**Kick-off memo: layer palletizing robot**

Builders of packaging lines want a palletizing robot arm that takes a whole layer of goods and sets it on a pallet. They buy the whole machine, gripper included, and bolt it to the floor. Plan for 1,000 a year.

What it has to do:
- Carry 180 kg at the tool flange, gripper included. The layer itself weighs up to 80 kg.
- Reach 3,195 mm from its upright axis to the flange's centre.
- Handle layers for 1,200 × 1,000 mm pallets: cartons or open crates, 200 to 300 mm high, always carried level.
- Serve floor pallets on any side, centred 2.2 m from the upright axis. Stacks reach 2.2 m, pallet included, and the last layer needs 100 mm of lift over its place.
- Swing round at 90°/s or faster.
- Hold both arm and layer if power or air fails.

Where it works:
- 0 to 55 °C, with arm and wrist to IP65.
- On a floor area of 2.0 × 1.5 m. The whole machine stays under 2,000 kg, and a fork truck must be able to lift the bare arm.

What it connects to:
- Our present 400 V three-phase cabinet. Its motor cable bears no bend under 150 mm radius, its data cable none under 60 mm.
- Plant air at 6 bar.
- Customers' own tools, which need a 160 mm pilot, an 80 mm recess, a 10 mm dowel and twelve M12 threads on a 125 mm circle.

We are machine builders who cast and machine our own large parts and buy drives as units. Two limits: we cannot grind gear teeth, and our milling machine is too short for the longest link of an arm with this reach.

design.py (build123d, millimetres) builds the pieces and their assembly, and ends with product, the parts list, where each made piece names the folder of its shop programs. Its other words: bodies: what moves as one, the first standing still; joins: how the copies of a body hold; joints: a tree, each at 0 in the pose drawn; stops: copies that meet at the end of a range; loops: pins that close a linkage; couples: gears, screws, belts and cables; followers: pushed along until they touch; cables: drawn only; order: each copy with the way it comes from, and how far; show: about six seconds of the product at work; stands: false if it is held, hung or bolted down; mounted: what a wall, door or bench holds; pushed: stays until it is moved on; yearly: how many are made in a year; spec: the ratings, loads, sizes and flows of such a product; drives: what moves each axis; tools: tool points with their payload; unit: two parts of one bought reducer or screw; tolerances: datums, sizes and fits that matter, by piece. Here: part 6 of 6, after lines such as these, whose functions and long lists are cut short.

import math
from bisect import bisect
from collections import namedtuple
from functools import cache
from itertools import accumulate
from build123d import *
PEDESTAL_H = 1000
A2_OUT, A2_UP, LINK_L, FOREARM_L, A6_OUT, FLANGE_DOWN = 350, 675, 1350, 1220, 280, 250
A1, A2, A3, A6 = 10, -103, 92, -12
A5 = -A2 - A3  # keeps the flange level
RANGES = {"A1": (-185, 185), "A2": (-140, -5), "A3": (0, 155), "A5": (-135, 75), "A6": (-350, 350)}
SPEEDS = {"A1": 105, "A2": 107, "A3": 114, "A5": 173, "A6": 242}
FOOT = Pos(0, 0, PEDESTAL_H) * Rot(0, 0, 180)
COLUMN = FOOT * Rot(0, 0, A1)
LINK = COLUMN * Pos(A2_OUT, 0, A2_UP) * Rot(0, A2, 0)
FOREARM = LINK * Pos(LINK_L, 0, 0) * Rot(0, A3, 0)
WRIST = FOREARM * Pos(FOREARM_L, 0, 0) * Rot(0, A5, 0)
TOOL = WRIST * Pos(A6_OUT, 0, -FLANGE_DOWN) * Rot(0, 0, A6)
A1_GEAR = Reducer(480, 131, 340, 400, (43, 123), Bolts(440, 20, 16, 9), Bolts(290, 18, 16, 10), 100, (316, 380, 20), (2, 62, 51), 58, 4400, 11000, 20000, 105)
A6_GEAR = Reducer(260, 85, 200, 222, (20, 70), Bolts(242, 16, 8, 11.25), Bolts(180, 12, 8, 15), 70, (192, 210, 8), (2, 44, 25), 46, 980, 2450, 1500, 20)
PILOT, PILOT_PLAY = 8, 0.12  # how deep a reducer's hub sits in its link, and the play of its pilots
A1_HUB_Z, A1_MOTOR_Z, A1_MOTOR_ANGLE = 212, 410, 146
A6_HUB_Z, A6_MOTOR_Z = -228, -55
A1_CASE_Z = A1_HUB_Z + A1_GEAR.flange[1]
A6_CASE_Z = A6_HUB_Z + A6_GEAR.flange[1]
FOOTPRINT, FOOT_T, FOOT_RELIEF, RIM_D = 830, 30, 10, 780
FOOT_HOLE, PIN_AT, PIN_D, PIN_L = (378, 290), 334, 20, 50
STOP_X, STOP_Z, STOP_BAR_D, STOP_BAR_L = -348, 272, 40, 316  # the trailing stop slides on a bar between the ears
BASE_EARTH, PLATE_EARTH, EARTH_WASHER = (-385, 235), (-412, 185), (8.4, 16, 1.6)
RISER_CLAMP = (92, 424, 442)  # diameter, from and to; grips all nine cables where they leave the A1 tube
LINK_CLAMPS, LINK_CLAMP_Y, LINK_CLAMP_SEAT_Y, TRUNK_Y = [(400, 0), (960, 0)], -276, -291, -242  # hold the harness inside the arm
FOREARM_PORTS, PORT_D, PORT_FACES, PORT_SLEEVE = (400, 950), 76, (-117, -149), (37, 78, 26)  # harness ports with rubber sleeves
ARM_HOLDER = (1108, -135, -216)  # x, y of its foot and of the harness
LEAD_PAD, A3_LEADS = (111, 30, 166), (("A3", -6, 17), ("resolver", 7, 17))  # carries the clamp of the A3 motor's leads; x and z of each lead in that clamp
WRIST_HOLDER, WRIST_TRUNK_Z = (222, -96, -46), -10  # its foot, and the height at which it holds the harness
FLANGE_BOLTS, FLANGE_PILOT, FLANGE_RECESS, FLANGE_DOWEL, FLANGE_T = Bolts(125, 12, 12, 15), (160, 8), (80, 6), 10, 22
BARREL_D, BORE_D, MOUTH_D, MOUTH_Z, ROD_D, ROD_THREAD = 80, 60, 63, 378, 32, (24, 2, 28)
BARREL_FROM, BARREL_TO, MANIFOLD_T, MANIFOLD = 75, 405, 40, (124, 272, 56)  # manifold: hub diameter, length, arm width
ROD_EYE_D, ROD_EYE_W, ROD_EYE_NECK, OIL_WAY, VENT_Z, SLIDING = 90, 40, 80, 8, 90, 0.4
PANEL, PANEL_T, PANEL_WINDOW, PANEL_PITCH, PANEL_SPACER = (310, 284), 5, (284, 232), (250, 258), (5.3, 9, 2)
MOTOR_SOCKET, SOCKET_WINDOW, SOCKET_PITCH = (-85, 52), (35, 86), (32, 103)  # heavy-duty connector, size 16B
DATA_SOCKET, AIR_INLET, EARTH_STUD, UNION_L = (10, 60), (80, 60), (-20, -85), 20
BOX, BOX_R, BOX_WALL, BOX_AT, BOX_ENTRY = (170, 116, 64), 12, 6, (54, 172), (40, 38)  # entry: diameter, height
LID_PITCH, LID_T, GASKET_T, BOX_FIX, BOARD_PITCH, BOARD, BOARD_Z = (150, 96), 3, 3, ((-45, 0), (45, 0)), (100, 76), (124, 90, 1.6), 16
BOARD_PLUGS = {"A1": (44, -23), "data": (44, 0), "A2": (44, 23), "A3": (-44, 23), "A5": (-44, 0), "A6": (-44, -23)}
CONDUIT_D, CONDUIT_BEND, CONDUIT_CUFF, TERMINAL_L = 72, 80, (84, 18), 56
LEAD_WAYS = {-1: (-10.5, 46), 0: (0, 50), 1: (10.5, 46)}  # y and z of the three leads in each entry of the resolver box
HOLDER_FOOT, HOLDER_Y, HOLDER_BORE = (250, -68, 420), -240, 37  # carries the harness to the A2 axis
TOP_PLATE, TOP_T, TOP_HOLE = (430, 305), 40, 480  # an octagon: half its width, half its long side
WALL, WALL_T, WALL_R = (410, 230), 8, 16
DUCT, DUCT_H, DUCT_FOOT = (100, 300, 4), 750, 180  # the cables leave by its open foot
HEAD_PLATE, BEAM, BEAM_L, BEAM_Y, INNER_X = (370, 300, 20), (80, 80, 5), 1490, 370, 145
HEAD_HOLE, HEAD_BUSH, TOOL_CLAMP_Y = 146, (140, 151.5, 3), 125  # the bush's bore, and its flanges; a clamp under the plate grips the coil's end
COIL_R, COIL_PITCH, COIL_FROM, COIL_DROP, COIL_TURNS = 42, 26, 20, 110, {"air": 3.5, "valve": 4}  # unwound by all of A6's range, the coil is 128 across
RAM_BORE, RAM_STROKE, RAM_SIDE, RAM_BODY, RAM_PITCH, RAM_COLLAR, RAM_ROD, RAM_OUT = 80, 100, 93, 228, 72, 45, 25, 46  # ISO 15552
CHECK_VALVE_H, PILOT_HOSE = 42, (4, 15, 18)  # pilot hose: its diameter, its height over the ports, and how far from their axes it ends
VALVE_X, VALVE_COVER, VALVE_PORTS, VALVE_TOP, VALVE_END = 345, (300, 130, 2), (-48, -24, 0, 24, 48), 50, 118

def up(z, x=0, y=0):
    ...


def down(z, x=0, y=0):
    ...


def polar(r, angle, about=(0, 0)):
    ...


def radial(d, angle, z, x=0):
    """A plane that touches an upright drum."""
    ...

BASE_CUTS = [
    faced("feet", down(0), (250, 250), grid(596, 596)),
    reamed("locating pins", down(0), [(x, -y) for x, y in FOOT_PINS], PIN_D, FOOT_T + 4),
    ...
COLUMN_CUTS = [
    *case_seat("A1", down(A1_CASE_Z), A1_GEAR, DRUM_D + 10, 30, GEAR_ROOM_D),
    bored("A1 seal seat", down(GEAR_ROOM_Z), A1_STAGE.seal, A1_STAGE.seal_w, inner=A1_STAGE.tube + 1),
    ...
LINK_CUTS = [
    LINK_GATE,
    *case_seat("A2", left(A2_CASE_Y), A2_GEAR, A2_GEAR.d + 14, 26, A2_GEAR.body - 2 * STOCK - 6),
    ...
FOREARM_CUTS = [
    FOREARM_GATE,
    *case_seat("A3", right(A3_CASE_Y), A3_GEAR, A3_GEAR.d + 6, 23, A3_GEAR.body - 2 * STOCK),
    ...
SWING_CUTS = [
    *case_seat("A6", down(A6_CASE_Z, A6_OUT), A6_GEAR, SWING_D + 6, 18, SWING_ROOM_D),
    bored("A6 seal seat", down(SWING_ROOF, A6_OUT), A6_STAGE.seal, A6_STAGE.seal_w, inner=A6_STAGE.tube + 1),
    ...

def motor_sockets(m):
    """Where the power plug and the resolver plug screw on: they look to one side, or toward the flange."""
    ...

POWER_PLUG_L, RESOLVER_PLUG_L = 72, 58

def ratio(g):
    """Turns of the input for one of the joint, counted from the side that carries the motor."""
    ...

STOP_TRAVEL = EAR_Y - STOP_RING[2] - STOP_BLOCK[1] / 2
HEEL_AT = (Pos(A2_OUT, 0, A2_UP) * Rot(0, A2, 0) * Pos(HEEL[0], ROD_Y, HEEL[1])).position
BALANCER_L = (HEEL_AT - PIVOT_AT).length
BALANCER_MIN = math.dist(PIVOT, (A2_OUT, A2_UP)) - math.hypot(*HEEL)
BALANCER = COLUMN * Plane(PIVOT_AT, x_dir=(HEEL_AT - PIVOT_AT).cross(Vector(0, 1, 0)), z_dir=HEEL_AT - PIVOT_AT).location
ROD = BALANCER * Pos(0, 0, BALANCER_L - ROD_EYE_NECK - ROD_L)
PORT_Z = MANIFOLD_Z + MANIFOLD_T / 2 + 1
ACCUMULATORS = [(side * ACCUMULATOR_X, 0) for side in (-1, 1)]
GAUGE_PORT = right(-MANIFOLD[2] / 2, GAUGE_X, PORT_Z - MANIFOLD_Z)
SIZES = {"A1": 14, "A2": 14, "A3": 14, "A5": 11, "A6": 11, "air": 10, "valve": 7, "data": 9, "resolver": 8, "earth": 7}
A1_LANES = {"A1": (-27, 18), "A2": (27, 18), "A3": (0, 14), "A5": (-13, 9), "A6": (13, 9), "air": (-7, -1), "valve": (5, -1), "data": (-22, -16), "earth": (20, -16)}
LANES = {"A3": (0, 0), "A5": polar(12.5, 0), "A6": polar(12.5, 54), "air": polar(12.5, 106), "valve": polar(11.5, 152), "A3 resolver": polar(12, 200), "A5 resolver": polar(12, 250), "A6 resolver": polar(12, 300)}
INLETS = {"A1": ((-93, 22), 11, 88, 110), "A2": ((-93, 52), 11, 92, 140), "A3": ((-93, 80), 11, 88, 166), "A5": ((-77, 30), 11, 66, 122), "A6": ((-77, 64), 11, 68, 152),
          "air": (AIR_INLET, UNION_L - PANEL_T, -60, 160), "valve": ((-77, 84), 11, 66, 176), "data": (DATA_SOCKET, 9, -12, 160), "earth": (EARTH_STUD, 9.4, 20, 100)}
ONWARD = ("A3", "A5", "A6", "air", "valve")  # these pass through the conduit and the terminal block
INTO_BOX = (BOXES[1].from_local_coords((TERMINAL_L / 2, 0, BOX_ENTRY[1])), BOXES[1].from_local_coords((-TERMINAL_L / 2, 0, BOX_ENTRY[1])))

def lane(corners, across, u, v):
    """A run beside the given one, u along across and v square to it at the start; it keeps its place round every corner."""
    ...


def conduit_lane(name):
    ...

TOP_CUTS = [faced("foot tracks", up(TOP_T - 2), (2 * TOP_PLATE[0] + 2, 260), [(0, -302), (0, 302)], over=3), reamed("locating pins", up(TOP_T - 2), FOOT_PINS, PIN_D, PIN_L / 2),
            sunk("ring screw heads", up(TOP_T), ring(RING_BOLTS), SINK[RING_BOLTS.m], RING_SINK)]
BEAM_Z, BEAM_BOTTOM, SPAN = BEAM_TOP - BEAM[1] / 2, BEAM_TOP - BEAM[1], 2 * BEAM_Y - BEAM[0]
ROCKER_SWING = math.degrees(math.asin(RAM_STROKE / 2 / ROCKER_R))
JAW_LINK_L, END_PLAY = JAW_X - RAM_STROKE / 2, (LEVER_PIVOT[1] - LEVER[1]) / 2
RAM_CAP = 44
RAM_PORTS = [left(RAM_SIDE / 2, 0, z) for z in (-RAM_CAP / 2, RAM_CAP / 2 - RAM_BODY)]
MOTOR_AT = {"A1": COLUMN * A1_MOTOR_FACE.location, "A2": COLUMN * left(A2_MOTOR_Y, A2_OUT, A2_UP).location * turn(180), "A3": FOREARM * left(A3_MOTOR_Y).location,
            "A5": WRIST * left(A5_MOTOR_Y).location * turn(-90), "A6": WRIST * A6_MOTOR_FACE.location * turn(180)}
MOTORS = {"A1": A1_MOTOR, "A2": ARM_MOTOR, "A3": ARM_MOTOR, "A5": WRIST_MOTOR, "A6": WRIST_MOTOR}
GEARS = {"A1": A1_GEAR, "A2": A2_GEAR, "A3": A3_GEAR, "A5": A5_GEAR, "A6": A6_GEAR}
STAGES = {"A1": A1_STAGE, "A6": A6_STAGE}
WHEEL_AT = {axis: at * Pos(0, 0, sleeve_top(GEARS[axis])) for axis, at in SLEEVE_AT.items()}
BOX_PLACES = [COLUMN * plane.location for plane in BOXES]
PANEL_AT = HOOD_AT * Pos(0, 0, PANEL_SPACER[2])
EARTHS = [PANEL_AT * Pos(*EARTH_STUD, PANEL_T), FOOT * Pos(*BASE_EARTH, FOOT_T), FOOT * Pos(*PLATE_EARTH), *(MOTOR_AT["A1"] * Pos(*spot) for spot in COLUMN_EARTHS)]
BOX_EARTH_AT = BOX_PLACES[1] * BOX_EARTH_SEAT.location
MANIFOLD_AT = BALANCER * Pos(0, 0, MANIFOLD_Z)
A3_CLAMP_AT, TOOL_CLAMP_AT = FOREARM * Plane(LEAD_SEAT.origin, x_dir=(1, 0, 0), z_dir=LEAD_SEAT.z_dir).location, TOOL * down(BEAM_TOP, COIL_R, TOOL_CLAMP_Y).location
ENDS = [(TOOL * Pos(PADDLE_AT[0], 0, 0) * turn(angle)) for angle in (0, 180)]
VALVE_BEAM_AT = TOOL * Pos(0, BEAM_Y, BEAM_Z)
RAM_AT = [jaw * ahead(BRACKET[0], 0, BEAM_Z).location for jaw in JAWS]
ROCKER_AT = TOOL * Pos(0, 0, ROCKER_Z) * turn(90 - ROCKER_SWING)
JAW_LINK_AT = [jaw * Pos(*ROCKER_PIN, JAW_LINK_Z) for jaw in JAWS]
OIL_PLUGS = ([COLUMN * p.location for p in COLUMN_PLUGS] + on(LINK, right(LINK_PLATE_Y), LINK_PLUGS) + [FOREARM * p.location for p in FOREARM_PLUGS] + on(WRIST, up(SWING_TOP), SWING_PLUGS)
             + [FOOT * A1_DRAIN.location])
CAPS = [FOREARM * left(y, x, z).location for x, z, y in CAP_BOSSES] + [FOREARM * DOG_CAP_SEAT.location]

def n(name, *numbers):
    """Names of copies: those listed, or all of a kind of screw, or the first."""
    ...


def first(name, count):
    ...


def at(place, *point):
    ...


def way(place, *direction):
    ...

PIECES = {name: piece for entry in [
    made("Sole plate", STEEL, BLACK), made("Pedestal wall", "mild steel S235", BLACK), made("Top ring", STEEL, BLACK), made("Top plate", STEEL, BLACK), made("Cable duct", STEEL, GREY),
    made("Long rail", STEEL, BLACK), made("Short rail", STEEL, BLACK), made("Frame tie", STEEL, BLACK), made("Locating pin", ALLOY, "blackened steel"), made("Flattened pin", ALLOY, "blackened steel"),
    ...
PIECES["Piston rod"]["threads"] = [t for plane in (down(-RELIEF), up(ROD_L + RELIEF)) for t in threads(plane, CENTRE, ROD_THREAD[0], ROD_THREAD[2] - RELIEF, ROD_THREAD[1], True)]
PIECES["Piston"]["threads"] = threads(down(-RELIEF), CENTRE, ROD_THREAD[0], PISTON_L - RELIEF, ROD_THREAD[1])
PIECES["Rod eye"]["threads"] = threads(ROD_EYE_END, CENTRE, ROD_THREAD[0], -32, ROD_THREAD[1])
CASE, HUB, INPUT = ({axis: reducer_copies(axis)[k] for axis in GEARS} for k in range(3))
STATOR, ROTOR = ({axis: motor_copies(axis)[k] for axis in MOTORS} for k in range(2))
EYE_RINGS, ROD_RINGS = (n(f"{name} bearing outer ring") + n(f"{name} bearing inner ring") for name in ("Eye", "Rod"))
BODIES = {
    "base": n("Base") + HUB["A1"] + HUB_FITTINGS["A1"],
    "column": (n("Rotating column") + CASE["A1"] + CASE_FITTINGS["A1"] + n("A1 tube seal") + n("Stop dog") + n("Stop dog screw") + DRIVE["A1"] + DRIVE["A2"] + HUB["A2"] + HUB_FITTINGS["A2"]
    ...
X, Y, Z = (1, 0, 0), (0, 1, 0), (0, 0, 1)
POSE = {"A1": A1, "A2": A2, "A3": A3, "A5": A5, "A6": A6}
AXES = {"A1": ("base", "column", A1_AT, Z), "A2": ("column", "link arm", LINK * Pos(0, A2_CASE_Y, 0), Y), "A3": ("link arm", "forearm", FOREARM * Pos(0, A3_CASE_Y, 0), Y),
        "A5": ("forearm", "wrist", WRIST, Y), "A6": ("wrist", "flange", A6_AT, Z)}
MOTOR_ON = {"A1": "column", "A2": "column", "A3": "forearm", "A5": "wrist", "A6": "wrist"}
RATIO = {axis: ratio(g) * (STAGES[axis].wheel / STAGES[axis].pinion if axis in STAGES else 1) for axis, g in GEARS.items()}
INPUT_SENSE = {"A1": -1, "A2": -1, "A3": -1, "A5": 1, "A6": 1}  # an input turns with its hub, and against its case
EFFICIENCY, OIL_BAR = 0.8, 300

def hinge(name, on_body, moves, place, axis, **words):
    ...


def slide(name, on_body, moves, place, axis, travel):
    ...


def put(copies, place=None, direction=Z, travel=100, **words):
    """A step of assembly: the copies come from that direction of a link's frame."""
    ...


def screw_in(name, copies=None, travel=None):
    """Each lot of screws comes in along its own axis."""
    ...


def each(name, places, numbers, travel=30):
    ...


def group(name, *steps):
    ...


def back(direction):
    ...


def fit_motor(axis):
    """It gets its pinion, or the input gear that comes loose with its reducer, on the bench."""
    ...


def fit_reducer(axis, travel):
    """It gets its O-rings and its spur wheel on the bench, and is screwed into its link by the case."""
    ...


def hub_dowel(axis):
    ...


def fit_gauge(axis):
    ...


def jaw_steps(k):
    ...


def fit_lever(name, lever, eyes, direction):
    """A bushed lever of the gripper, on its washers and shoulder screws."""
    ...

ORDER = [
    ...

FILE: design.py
    group("balancer",
          put(n("Balancer barrel")), put(n("Balancer manifold"), BALANCER, Z, 60), put(n("Balancer eye"), BALANCER, back(Z)), put(EYE_RINGS, BALANCER, Y), put(n("Eye circlip"), BALANCER, Y, 20),
          group("piston rod", put(n("Piston rod")), put(n("Piston O-ring"), ROD, back(Z), 35), put(n("Piston"), ROD, back(Z), 40), put(n("Piston seal"), ROD, back(Z), 30),
                put(first("Piston guide ring", 2), in_place="opened")), put(["@piston rod"], BALANCER, Z, 350),
          group("gland", put(n("Balancer gland")), put(n("Back-up ring"), in_place="opened"), put(n("Gland O-ring"), BALANCER, back(Z), 15), put(n("Rod seal"), BALANCER, back(Z), 25),
                put(first("Rod guide ring", 2), in_place="opened"), put(n("Rod wiper"), BALANCER, Z, 15)), put(["@gland"], BALANCER, Z, 220), screw_in("Gland screw"),
          put(n("Bellows"), BALANCER, Z, 200), put(n("Rod eye"), BALANCER, Z, 40), put(ROD_RINGS, BALANCER, Y), put(n("Rod circlip"), BALANCER, Y, 20), put(first("Accumulator", 2), BALANCER, back(Z), 20),
          put(n("Filling valve"), BALANCER, X, 20), put(n("Bursting disc") + n("Vent plug"), BALANCER, back(X), 20), put(n("Pressure gauge"), MANIFOLD_AT * GAUGE_PORT.location, Z, 20)),
    put(n("Heel spacer"), LINK, back(Y), 120),
    put(["@balancer"], turn={"at": at(COLUMN, *HEEL_AT), "axis": way(COLUMN, *Y), "angle": 30}, path=[way(BALANCER, 65, 0, -113), way(COLUMN, 0, -220, 0)]),
    put(n("Pivot pin"), COLUMN, back(Y), 220), put(n("Pivot cap"), COLUMN, Y, 50), screw_in("Pivot screw"),
    put(n("Heel pin"), LINK, back(Y), 140), screw_in("Heel pin screw"),
    group("forearm", put(n("Forearm")), *fit_reducer("A3", 220), *fit_reducer("A5", 100),
          *each("Oil plug", OIL_PLUGS, (5, 6, 7, 8)), *each("Thread cap", CAPS, (1, 2, 3), 20), put(n("A3 lead clamp"), A3_CLAMP_AT, Z, 20),
          put(first("Port sleeve", 2) + n("Forearm harness holder"), FOREARM, back(Y), 40)),
    put(["@forearm"], FOREARM, Y), screw_in("A3 hub screw"), *fit_motor("A3"), fit_gauge("A3"),
    group("wrist", put(n("Swing frame")), put(n("A6 tube seal"), WRIST, back(Z), 110), *fit_reducer("A6", 100), put(n("Wrist harness holder"), WRIST, Z, 30),
          group("gauge holder", put(n("Gauge holder")), put(first("Holder dowel", 2), WRIST, Z, 20)), put(["@gauge holder"], WRIST, back(Z), 40), screw_in("Gauge holder screw"),
          group("flange", put(n("Tool flange")), put(n("A6 cable tube"), TOOL, Z, 30), put(n("A6 tube bush"), TOOL, Z, 20), put(n("Tool dowel"), TOOL, back(Z), 20), hub_dowel("A6"),
                put(n("Drain plug"), TOOL, Y, 20)), put(["@flange"], TOOL, back(Z), 200), screw_in("A6 hub screw"),
          *fit_motor("A6"), *each("Oil plug", OIL_PLUGS, (9, 10)), fit_gauge("A6"), hub_dowel("A5")),
    put(["@wrist"], WRIST, Y, 320), screw_in("A5 hub screw"), *fit_motor("A5"), fit_gauge("A5"),
    put(n("Gripper adapter"), TOOL, back(Z), 40), screw_in("Tool screw"), put(n("Frame dowel"), TOOL, back(Z), 20),
    group("gripper",
          put(n("Cross beam")), put(first("Inner beam", 2) + first("End tie", 2) + first("Cylinder bracket", 2), TOOL, Y), put(n("Valve beam"), TOOL, Y), put(first("Bracket tie", 4), TOOL),
          put(n("Rocker beam") + first("Rail pad", 4), TOOL, back(Z)), put(n("Head plate"), TOOL),
          *(step for k, end in enumerate(ENDS, 1) for step in (put(n("Paddle arm", k), end, Y), put(n("Paddle post", k), end, Y), put(n("Paddle", k), end, back(Y)))),
          *(put(n("Paddle lining", k), end, back(Y)) for k, end in enumerate(ENDS, 1)), *jaw_steps(1), *jaw_steps(2),
          put(n("Head bush"), TOOL, Z, 30), put(n("Gripper lead clamp"), TOOL_CLAMP_AT, Z, 20), put(n("Solenoid valve"), TOOL), screw_in("Valve screw"), put(n("Valve cover"), TOOL), screw_in("Valve cover screw")),
    put(["@gripper"], TOOL, back(Z), 200), screw_in("Frame screw"),
    *fit_lever("rocker", "Rocker-1", (5,), back(Z)), *fit_lever("front link", "Jaw link-1", (1, 2), Y), *fit_lever("rear link", "Jaw link-2", (3, 4), back(Y)),
]

# MAG welds on steel, TIG on aluminium; the linings are bonded
WELDS = ([("Pedestal wall-1", "Pedestal wall-2")] + [(f"Pedestal wall-{k}", other) for k in (1, 2) for other in ("Sole plate-1", "Top ring-1", "Cable duct-1")] + [("Frame tie-1", "Sole plate-1"), ("Frame tie-2", "Sole plate-1")]
         + [(f"Frame tie-{k}", f"Long rail-{k}") for k in (1, 2)] + [(f"Long rail-{a}", f"Short rail-{b}") for a in (1, 2) for b in (1, 2)] + [("Junction box-1", "Junction hood-1")]
         + [("Balancer barrel-1", "Balancer manifold-1"), ("Balancer barrel-1", "Balancer eye-1")]
         + [(f"Bracket tie-{k + 1}", f"{name}-{k // 2 + 1}") for k in range(4) for name in ("Inner beam", "Cylinder bracket")]
         + [(f"{name}-{k}", beam) for name in ("Inner beam", "End tie", "Cylinder bracket") for k in (1, 2) for beam in ("Cross beam-1", "Valve beam-1")]
         + [("Paddle arm-1", "Valve beam-1"), ("Paddle arm-2", "Cross beam-1")] + list(zip(first("Rail pad", 4), ("Cross beam-1", "Valve beam-1", "Valve beam-1", "Cross beam-1")))
         + [pair for k in (1, 2) for pair in ((f"Inner beam-{k}", "Head plate-1"), (f"Inner beam-{k}", "Rocker beam-1"), (f"Paddle arm-{k}", f"Paddle post-{k}"), (f"Paddle post-{k}", f"Paddle-{k}"))]
         + [pair for k in range(12) for pair in ((f"Jaw rib-{k + 1}", f"Jaw bar-{k // 6 + 1}"), (f"Jaw rib-{k + 1}", f"Jaw plate-{k // 2 + 1}"))])
# The cable tubes go in with retaining compound, which seals their seats against the oil.
PRESSED = [("Locating pin-1", "Top plate-1"), ("Flattened pin-1", "Top plate-1"), ("A1 cable tube-1", "Base-1"), ("A6 cable tube-1", "Tool flange-1"), ("Tool dowel-1", "Tool flange-1"),
           ("A1 tube seal-1", "Rotating column-1"), ("A6 tube seal-1", "Swing frame-1"), (EYE_RINGS[0], "Balancer eye-1"), (ROD_RINGS[0], "Rod eye-1"), ("Bellows-1", "Balancer gland-1"),
           *zip(first("Case dowel", 5), ("Rotating column-1", "Link arm-1", "Forearm-1", "Forearm-1", "Swing frame-1")), ("Frame dowel-1", "Gripper adapter-1"),
           *zip(first("Hub dowel", 5), ("Base-1", "Rotating column-1", "Link arm-1", "Swing frame-1", "Tool flange-1")), ("Stop ring-1", "Stop bar-1"), ("Stop ring-2", "Stop bar-1"),
           ("Cover dowel-1", "Base-1"), ("Diamond dowel-1", "Base-1"), ("Holder dowel-1", "Gauge holder-1"), ("Holder dowel-2", "Gauge holder-1"),
           ("Stop bush-1", "Trailing stop-1"), ("Stop bush-2", "Trailing stop-1"), ("Head bush-1", "Head plate-1"),
           ("A1 tube bush-1", "Base-1"), ("A1 tube bush-2", "A1 cable tube-1"), ("A6 tube bush-1", "A6 cable tube-1"), ("Link plug-1", "Link arm-1"), ("Entry plate-1", "Junction box-1"),
           *((nut, "Junction hood-1") for nut in first("Clinch nut", 4)), *((sleeve, "Forearm-1") for sleeve in first("Port sleeve", 2)),
           *((f"Link bush-{k}", lever) for k, lever in enumerate(["Jaw link-1"] * 2 + ["Jaw link-2"] * 2 + ["Rocker-1"], 1)),
           ("Lead grommet-1", "Electrical box-1"), ("Lead grommet-2", "Electrical box-1"), ("Conduit grommet-1", "Electrical box-2"), ("Harness grommet-1", "Electrical box-2")]
GLUED = [(f"Jaw lining-{k}", f"Jaw plate-{k}") for k in range(1, 7)] + [(f"Paddle lining-{k}", f"Paddle-{k}") for k in (1, 2)]


def seats(cuts, *datums):
    """The bores that locate reducers, motors, seals, tubes and pins; the base's pins are held in place too, and so are the spigots on which a gear mesh depends."""
    fits = [cut for cut in cuts if cut.kind in ("bore", "ream") and cut.name.endswith(("pilot", "spigot", "seat", "pins"))]
    return {"general": "ISO 2768-mK", "datums": [at(plane.location, *spot, 0) for plane, spot in datums],
            "features": [{"at": at(cut.plane.location, *spot, -min(cut.depth / 2, PILOT)), "d": cut.d, "size": "H7" if cut.name.endswith(("tube seat", "pin seat", "pins")) else "H8", "ra": 1.6,
                          **({"position": 0.1} if cut.name in ("A1 motor spigot", "A6 motor spigot", "locating pins") else {})} for cut in fits for spot in cut.spots]}


def reading(a1, a2, a3, a6):
    return {"A1": a1 - A1, "A2": a2 - A2, "A3": a3 - A3, "A5": -a2 - a3 - A5, "A6": a6 - A6}


# ================================================================ harness
def run(body, place, corners, radius=0):
    return [(body, (place * Pos(corner)).position, radius) for corner in corners]


def cable(d, finish, *runs):
    """A cable through the corners of its runs, each rounded to 3.5 diameters at least; a run with no radius is a smooth curve already."""
    stations = [station for leg in runs for station in leg]
    ways = [(b - a).normalized() for (_, a, _), (_, b, _) in zip(stations, stations[1:])]
    through = [(*stations[0][:2], ways[0])]
    for (body, corner, radius), into, out in zip(stations[1:], ways, ways[1:]):
        half = math.radians(into.get_angle(out)) / 2
        if radius is None or half < 0.01:
            through.append((body, corner, (into + out).normalized()))
            continue
        reach = max(max(3.5 * d, radius) * math.tan(half), 0.5 * d)
        middle = [(body, corner + (out - into).normalized() * reach * math.tan(half / 2), (into + out).normalized())] if half > 0.4 else []
        start = [(body, corner - into * reach, into)] if (corner - through[-1][1]).length > reach + 2 else []
        through += [*start, *middle, (body, corner + out * reach, out)]
    through.append((*stations[-1][:2], ways[-1]))
    return {"d": d, "finish": finish, "through": [[body, [round(v, 1) for v in spot], [round(v, 3) for v in heading]] for body, spot, heading in through]}


def to_plug(axis, k, straight):
    """The last two corners of a lead to a motor's power (0) or resolver (1) plug."""
    long = (POWER_PLUG_L, RESOLVER_PLUG_L)[k]
    return run(MOTOR_ON[axis], MOTOR_AT[axis] * motor_sockets(MOTORS[axis])[k].location, [(0, 0, long + straight), (0, 0, long)])


def from_panel(spot, depth, straight):
    return run("base", PANEL_AT, [(*spot, -depth), (*spot, -depth - straight)])


SHEATH, HOSE, EARTH = "black rubber", "#2f6fc0 plastic", "#9ab520 plastic"
TRUNK_BEND, SLACK_BEND = 52, 45
MOTOR_CABLE_BEND, DATA_CABLE_BEND = 150, 60  # the least that the cabinet's cables bear
SLACK_LOOP = [(0, 0, A1_HUB_Z), *((x, y, 64) for x, y in ((0, 0), (95, 125), (175, 125), (220, 50), (220, -50), (175, -125), (-90, -125)))]


def through_a1(name):
    """From the panel to the riser clamp over the A1 tube. It lies free in a loop in the base, and is gripped only there and in the entry plate, 1.5 m apart or more."""
    (spot, depth, y, z), (u, v) = INLETS[name], A1_LANES[name]
    inlet = [(-425, y, z), (-330, y, z)]
    return (from_panel(spot, depth, 2 * SIZES[name]) + run("base", FOOT, inlet) + run("base", FOOT, lane(SLACK_LOOP, X, u, -v)[:0:-1], SLACK_BEND)
            + run("column", COLUMN, [(u, v, A1_MOTOR_Z - 10), (u, v, RISER_CLAMP[2])], None))


def through_conduit(name):
    return run("column", COLUMN, conduit_lane(name), CONDUIT_BEND)


# the bundle from the terminal box on the column to the wrist, clamped on both sides of each joint: on the A2 axis it bends, on the A3 axis it twists; its braided sleeve is left off
TRUNK = [*run("column", COLUMN, [INTO_BOX[1], (INTO_BOX[1].X, -150, INTO_BOX[1].Z), (-70, -142, 508), (50, HOLDER_Y, 462), (150, HOLDER_Y, HOLDER_FOOT[2]), (320, HOLDER_Y, HOLDER_FOOT[2]), (A2_OUT, HOLDER_Y, A2_UP)]),
         *run("link arm", LINK, [(300, TRUNK_Y, 0), (1150, TRUNK_Y, 0), (LINK_L, TRUNK_Y, 0)]),
         *run("forearm", FOREARM, [(0, -372, 0), (FOREARM_PORTS[0], -372, 0), (FOREARM_PORTS[0], -10, 0), (FOREARM_PORTS[1], -44, 0), (FOREARM_PORTS[1], ARM_HOLDER[2], 0), (FOREARM_L, ARM_HOLDER[2], 0)]),
         *run("wrist", WRIST, [(110, -206, -4), (WRIST_HOLDER[0], -196, WRIST_TRUNK_Z), (WRIST_HOLDER[0], WRIST_HOLDER[1] + 12, WRIST_TRUNK_Z)])]


def along_trunk(name, start=0, end=None, past=0):
    """One cable's lane; it runs straight on for past beyond the wrist's holder."""
    spots = lane([spot for _, spot, _ in TRUNK], way(COLUMN, *X), *LANES[name])
    stations = [(body, spot, TRUNK_BEND) for (body, _, _), spot in zip(TRUNK, spots)]
    return [*stations, ("wrist", spots[-1] + Vector(way(WRIST, 0, past, 0)), 0)][start:end]


def from_board(name, straight):
    """A lead from its socket on the resolver board, out through the nearer entry of the box."""
    x, y = BOARD_PLUGS[name]
    across, high = LEAD_WAYS[(y > 0) - (y < 0)]
    out = [(math.copysign(BOX[0] / 2 + s, x), across, high) for s in (-9, straight)]
    return run("column", BOX_PLACES[0], [(x, y, BOARD_Z + BOARD[2]), (x, y, high), *out])


def to_valve(k, level):
    return run("flange", VALVE_BEAM_AT, [(VALVE_X + VALVE_PORTS[k], 0, BEAM[1] / 2 + z) for z in (level, VALVE_TOP)])


def to_ram(k, port, straight):
    high = (CHECK_VALVE_H, 22)[port]
    return run("flange", RAM_AT[k] * RAM_PORTS[port].location, [(0, 0, high + straight), (0, 0, high)])


def to_check_valve(k):
    """The pilot hose, from the opening port's fitting to the valve in the clamping port."""
    _, high, out = PILOT_HOSE
    return run("flange", RAM_AT[k] * RAM_PORTS[0].location, [(0, RAM_BODY - RAM_CAP - out, high), (0, out, high)])


def through_a6(name, x, level):
    """Down the A6 tube into a coil in the adapter, which winds and unwinds as A6 turns, and on through the clamp under the head plate."""
    turns = COIL_TURNS[name]
    angles = [30 * k for k in range(round(12 * turns) + 1)]
    coil = [(*polar(COIL_R - (COIL_R - abs(x)) * math.exp(-(a / 170) ** 2), a - 360 * turns), COIL_FROM - COIL_PITCH * a / 360 - COIL_DROP * (1 - math.exp(-a / 80))) for a in angles]
    return on_wrist((A6_OUT + x, 0, level), (A6_OUT + x, 0, A6_MOTOR_Z - 10)) + run("flange", TOOL, [*coil, *((COIL_R, TOOL_CLAMP_Y + y, coil[-1][2]) for y in (-60, 12))], None)


def over_elbow(k):
    """A lead of the A3 motor crosses the forearm's top through its clamp."""
    _, x, z = A3_LEADS[k]
    return run("forearm", A3_CLAMP_AT, [(x, -360, z), (x, (98, 84)[k], z)])


def down_duct(y, bend):
    x = -WALL[0] - DUCT[0] / 2
    return run("base", FOOT, [(x, y, -60), (x, y, DUCT_FOOT - PEDESTAL_H - 135), (x - 200, y, DUCT_FOOT - PEDESTAL_H - 135)], bend)


# from the cabinet: motor cable, data cable, air and earth; each one's start on the panel, its y in the duct, and its bend radius
SUPPLY = [(26, SHEATH, [(MOTOR_SOCKET[0], MOTOR_SOCKET[1] - s, PANEL_T + 66) for s in (72, 235)], 85, MOTOR_CABLE_BEND),
          (9, SHEATH, [(*DATA_SOCKET, PANEL_T + 70), (*DATA_SOCKET, 155), (DATA_SOCKET[0], -200, 90)], -10, DATA_CABLE_BEND),
          (10, HOSE, [(*AIR_INLET, PANEL_T + 22), (*AIR_INLET, 80), (AIR_INLET[0], -200, 50)], -80, 0),
          (7, EARTH, [(EARTH_STUD[0], y, PANEL_T + 5) for y in (EARTH_STUD[1] - 9, -200)], 20, 0)]


def on_column(*corners):
    return run("column", COLUMN, corners)


def on_wrist(*corners):
    return run("wrist", WRIST, corners)


def on_gripper(*corners):
    return run("flange", TOOL, corners)


# Supply rails, all from the cabinet through the base's panel; the stop buttons there cut the drives and drop the brakes.
#   400 V three-phase servo modules, 565 V link; at 1.4 N m/A the rated and peak torques take A1 16 and 39 A, A2 24 and 60, A3 18 and 44, A5 8 and 24, A6 8 and 20;
#     peaks last under a second; motor socket, then one cable a motor (4 x 4 or 4 x 1.5 mm2, rated 90 C)
#   24 V brake output, 6 A: 1.3 A each for A1 to A3 and 0.8 A for A5 and A6; two cores of 1 mm2 in each motor cable
#   24 V control supply, 1 A: resolver board (0.15 A) through the data cable, which also carries its RS-485 pair
#   7 V at 8 kHz from the resolver board: five resolvers and five winding sensors; one screened lead a motor
#   24 V gripper output and inputs, 0.5 A: two valve coils of 3 W and four reed switches; motor socket, valve lead, switch leads
#   Air, 6 bar: fitting on the panel, hose to the valve, two hoses to each cylinder, and a pilot hose between its ports
#   Earth: screw on the panel, and leads from it to screws on the column and the base, and on to the pedestal; a lead of 4 mm2 from the column to the terminal box,
#     whose lid is bonded by the toothed washers under its screws; each motor by the earth core of its cable
CABLES = [
    cable(SIZES["A1"], SHEATH, through_a1("A1"), on_column((-27, 18, 492), (-92, -28, 508), (-170, -24, 534)), to_plug("A1", 0, 110)),
    cable(SIZES["A2"], SHEATH, through_a1("A2"), on_column((27, 18, 470), (92, 92, 586), (196, 92, 586)), to_plug("A2", 0, 96)),
    *(cable(SIZES[name], HOSE if name == "air" else SHEATH, through_a1(name), through_conduit(name)) for name in ONWARD),
    cable(SIZES["data"], SHEATH, through_a1("data"), on_column((-22, -16, 480), (-110, -30, 480), (-215, -10, 486), (-296, 80, 562), (-350, 156, 556)), from_board("data", 58)[::-1]),
    cable(SIZES["earth"], EARTH, through_a1("earth"), on_column((20, -16, 470), (-52, -40, 470), (-56, -44, 416)), run("column", EARTHS[3], [(-70, 0, 5), (-9, 0, 5)])),
    cable(5, EARTH, run("column", EARTHS[4], [(9, 0, 4), (22, 0, 6)]), on_column((-290, 56, 486), (-350, 66, 570)), run("column", BOX_EARTH_AT, [(0, -84, 6), (0, -6, 4)])),
    cable(SIZES["earth"], EARTH, run("base", EARTHS[0], [(-9, 0, 5), (-175, 0, 5)]), run("base", FOOT, [(-470, BASE_EARTH[1], FOOT_T + 6), (BASE_EARTH[0] - 9, BASE_EARTH[1], FOOT_T + 6)])),
    cable(SIZES["earth"], EARTH, run("base", FOOT, [(*polar(9, 202, BASE_EARTH), FOOT_T + 6), (-490, 190, FOOT_T + 6), (-465, 130, 5), (*polar(9, 226, PLATE_EARTH), 5)])),
    *(cable(d, finish, run("base", PANEL_AT, start, bend), down_duct(y, bend)) for d, finish, start, y, bend in SUPPLY),
    cable(SIZES["A3"], SHEATH, along_trunk("A3", 0, 11), over_elbow(0), to_plug("A3", 0, 125)),
    cable(SIZES["A5"], SHEATH, along_trunk("A5", past=20), on_wrist((170, 30, 56), (116, 118, 74)), to_plug("A5", 0, 53)),
    cable(SIZES["A6"], SHEATH, along_trunk("A6", past=30), on_wrist((199, 40, -2)), to_plug("A6", 0, 50)),
    cable(SIZES["air"], HOSE, along_trunk("air", past=14), through_a6("air", -7, -16), on_gripper((COIL_R, 230, BEAM_Z + 8), (60, 370, -38)), to_valve(2, 112)),
    cable(SIZES["valve"], SHEATH, along_trunk("valve", past=14), through_a6("valve", 7, -38), on_gripper((COIL_R, 160, BEAM_Z - 4), (88, 230, BEAM_Z - 4), (88, 310, -130), (150, BEAM_Y, -130), (VALVE_X - VALVE_END, BEAM_Y, -130))),
    cable(SIZES["resolver"], SHEATH, from_board("A1", 46), on_column((-368, 140, 566), (-340, 60, 590)), to_plug("A1", 1, 66)),
    cable(SIZES["resolver"], SHEATH, from_board("A2", 70), on_column((-334, 166, 552), (-284, 90, 556), (-215, 6, 470), (-130, -26, 448), (-70, -66, 438), (50, -64, 436), (90, 10, 440), (112, 90, 480), (100, 128, 586), (215, 128, 586)), to_plug("A2", 1, 74)),
    *(cable(SIZES["resolver"], SHEATH, from_board(axis, 58 + v), along_trunk(f"{axis} resolver", 2, end, 20), onward, to_plug(axis, 1, straight)) for axis, v, end, onward, straight in (
        ("A3", 11, 11, over_elbow(1), 153), ("A5", 0, None, on_wrist((166, 76, -6), (112, 140, 78)), 45), ("A6", -11, None, on_wrist((199, 10, 18)), 44))),
    cable(10, HOSE, to_valve(0, 88)[::-1], on_gripper((150, 370, -62), (-150, 200, -62), (-294, 120, -62)), to_ram(1, 1, 60)),
    cable(10, HOSE, to_valve(1, 100)[::-1], on_gripper((170, 370, -50), (-300, 250, -50), (-478, 120, -50)), to_ram(1, 0, 50)),
    cable(10, HOSE, to_valve(3, 100)[::-1], on_gripper((570, 370, -50), (570, 200, -50), (294, 160, -50)), to_ram(0, 1, 70)),
    cable(10, HOSE, to_valve(4, 88)[::-1], on_gripper((545, 370, -62), (545, 120, -62)), to_ram(0, 0, 40)),
    *(cable(PILOT_HOSE[0], HOSE, to_check_valve(k)) for k in (0, 1)),
    *(cable(4, SHEATH, on_gripper((VALVE_X - VALVE_END, BEAM_Y - 8, z), (x, BEAM_Y - 8, z), (x, 260, z), (side * 386, 200, -122), (side * 386, 20, -122), (side * 386, 20, BEAM_Z + RAM_SIDE / 2 - 2))) for side, x, z in ((1, 178, -122), (-1, 165, -140))),
]

product = {
    "name": "Five-axis palletizing robot arm, 180 kg, with pedestal and layer gripper",
    "yearly": 1000,
    "pieces": PIECES,
    "bodies": BODIES,
    "joins": [[a, b, how] for how, pairs in (("weld", WELDS), ("press", PRESSED), ("glue", GLUED)) for a, b in pairs],
    "joints": [
        *(hinge(axis, *AXES[axis], range=[limit - POSE[axis] for limit in RANGES[axis]]) for axis in AXES),
        *(hinge(f"{axis} rotor", MOTOR_ON[axis], f"{axis} rotor", MOTOR_AT[axis], Z) for axis in MOTORS),
        *(hinge(f"{axis} wheel", MOTOR_ON[axis], f"{axis} wheel", WHEEL_AT[axis], Z) for axis in STAGES),
        hinge("balancer pivot", "column", "balancer", BALANCER, Y, range=[-20, 20]),
        slide("balancer stroke", "balancer", "balancer rod", BALANCER * Pos(0, 0, BARREL_TO), Z, [round(BALANCER_MIN - BALANCER_L - 1), round(BALANCER_MIN - BALANCER_L + 260)]),
        slide("trailing stop", "base", "trailing stop", FOOT * Pos(STOP_X, 0, STOP_Z), Y, [-STOP_TRAVEL, STOP_TRAVEL]),
        *(slide(name, "flange", name, ram, Z, [-RAM_STROKE, 0]) for name, ram in zip(("front jaw", "rear jaw"), RAM_AT)),
        hinge("rocker", "flange", "rocker", ROCKER_AT, Z, range=[-1, round(2 * ROCKER_SWING + 1)]),
        *(hinge(name, "rocker", name, place, Z, range=[-round(2 * ROCKER_SWING + 1), 1]) for name, place in zip(("front link", "rear link"), JAW_LINK_AT)),
    ],
    "loops": [{"between": ["balancer rod", "link arm"], "at": at(COLUMN, *HEEL_AT), "axis": way(COLUMN, *Y)},
              *({"between": [f"{side} link", f"{side} jaw"], "at": at(place, JAW_LINK_L, 0, 0), "axis": way(place, *Z)} for side, place in zip(("front", "rear"), JAW_LINK_AT))],
    "couples": [
        # each input meshes with its reducer's three crank gears
        *({"follows": f"{axis} {'wheel' if axis in STAGES else 'rotor'}", "drive": axis, "ratio": INPUT_SENSE[axis] * ratio(g), "between": [INPUT[axis][0], f"{axis} reducer crankshaft-1"], "unit": True}
          for axis, g in GEARS.items()),
        *({"follows": f"{axis} rotor", "drive": f"{axis} wheel", "ratio": -s.wheel / s.pinion, "between": [f"{axis} pinion-1", f"{axis} spur wheel-1"]} for axis, s in STAGES.items()),
    ],
    "stops": [{"joint": "trailing stop", "at": side * STOP_TRAVEL, "between": ["Trailing stop-1", f"Stop ring-{k}"]} for k, side in ((1, -1), (2, 1))],
    "followers": [{"joint": "trailing stop", "between": ["Trailing stop-1", "Stop dog-1"], "pushed": True}],
    # The balancer's gas is charged to 145 bar, and reaches 209 in a slow stroke and 295 in a fast one at 55 C, three quarters of the bursting disc's 400.
    # It takes up to 7.7 kN m off A2, which leaves 5.9 kN m at most; it is not listed as a spring
    "drives": [
        *({"joint": axis, "by": [STATOR[axis][2], ROTOR[axis][0]], "rated": min(GEARS[axis].rated, round(m.torque * RATIO[axis] * EFFICIENCY, -2)), "peak": GEARS[axis].peak, "speed": SPEEDS[axis], "brake": True}
          for axis, m in MOTORS.items()),
        {"joint": "front jaw", "by": ["Air cylinder-1", "Air cylinder rod-1"], "rated": 2720, "peak": 3016, "speed": 250},
    ],
    "tools": [{"on": "Tool flange-1", "at": at(TOOL), "payload_kg": 180}],  # the gripper is part of these 180 kg, though it is listed beside them
    "cables": CABLES,
    "tolerances": {"Top plate": seats(TOP_CUTS, (up(TOP_T - 2), (0, PIN_AT))), "Base": seats(BASE_CUTS, (down(0), (PIN_AT, PIN_AT))),
                   "Rotating column": seats(COLUMN_CUTS, (down(A1_CASE_Z), (0, 205)), (radial(A1_GEAR.body, 0, A1_CASE_Z + 5), (0, 0))), "Link arm": seats(LINK_CUTS),
                   "Forearm": seats(FOREARM_CUTS), "Swing frame": seats(SWING_CUTS, (down(A6_CASE_Z, A6_OUT), (0, 121)), (radial(A6_GEAR.body, 0, A6_CASE_Z + 8, A6_OUT), (0, 0)))},
    "order": ORDER,

    "show": [
        {"move": reading(0, -52, 112, 0), "seconds": 1.2},
        {"move": {"front jaw": -RAM_STROKE}, "seconds": 0.5},
        {"move": reading(0, -82, 92, 0), "seconds": 0.9},
        {"move": reading(-100, -72, 78, 90), "seconds": 1.4},
        {"move": reading(-100, -33, 86, 90), "seconds": 0.9},
        {"move": {"front jaw": 0}, "seconds": 0.5},
        {"move": reading(A1, A2, A3, A6), "seconds": 1.6},
    ],
    "stands": False,
    "mounted": ["Sole plate-1"],  # its eight chemical anchors belong to the floor, and are left out
    "spec": {"grams": 1_803_000, "volts": 400, "ip": 65, "celsius": [0, 55], "ambient": 55, "mates": [["Tool flange-1", f"PCD {FLANGE_BOLTS.circle}"]],
             "loads": [{"in": "Balancer barrel-1", "bar": OIL_BAR}],
             "flows": [{"of": "oil", "bar": OIL_BAR, "in": at(BALANCER, math.copysign(BORE_D + ROD_D, x) / 4, 0, PORT_Z), "out": at(MANIFOLD_AT, x, y, 2), "bore": OIL_WAY - 2} for x, y in ACCUMULATORS]},
}
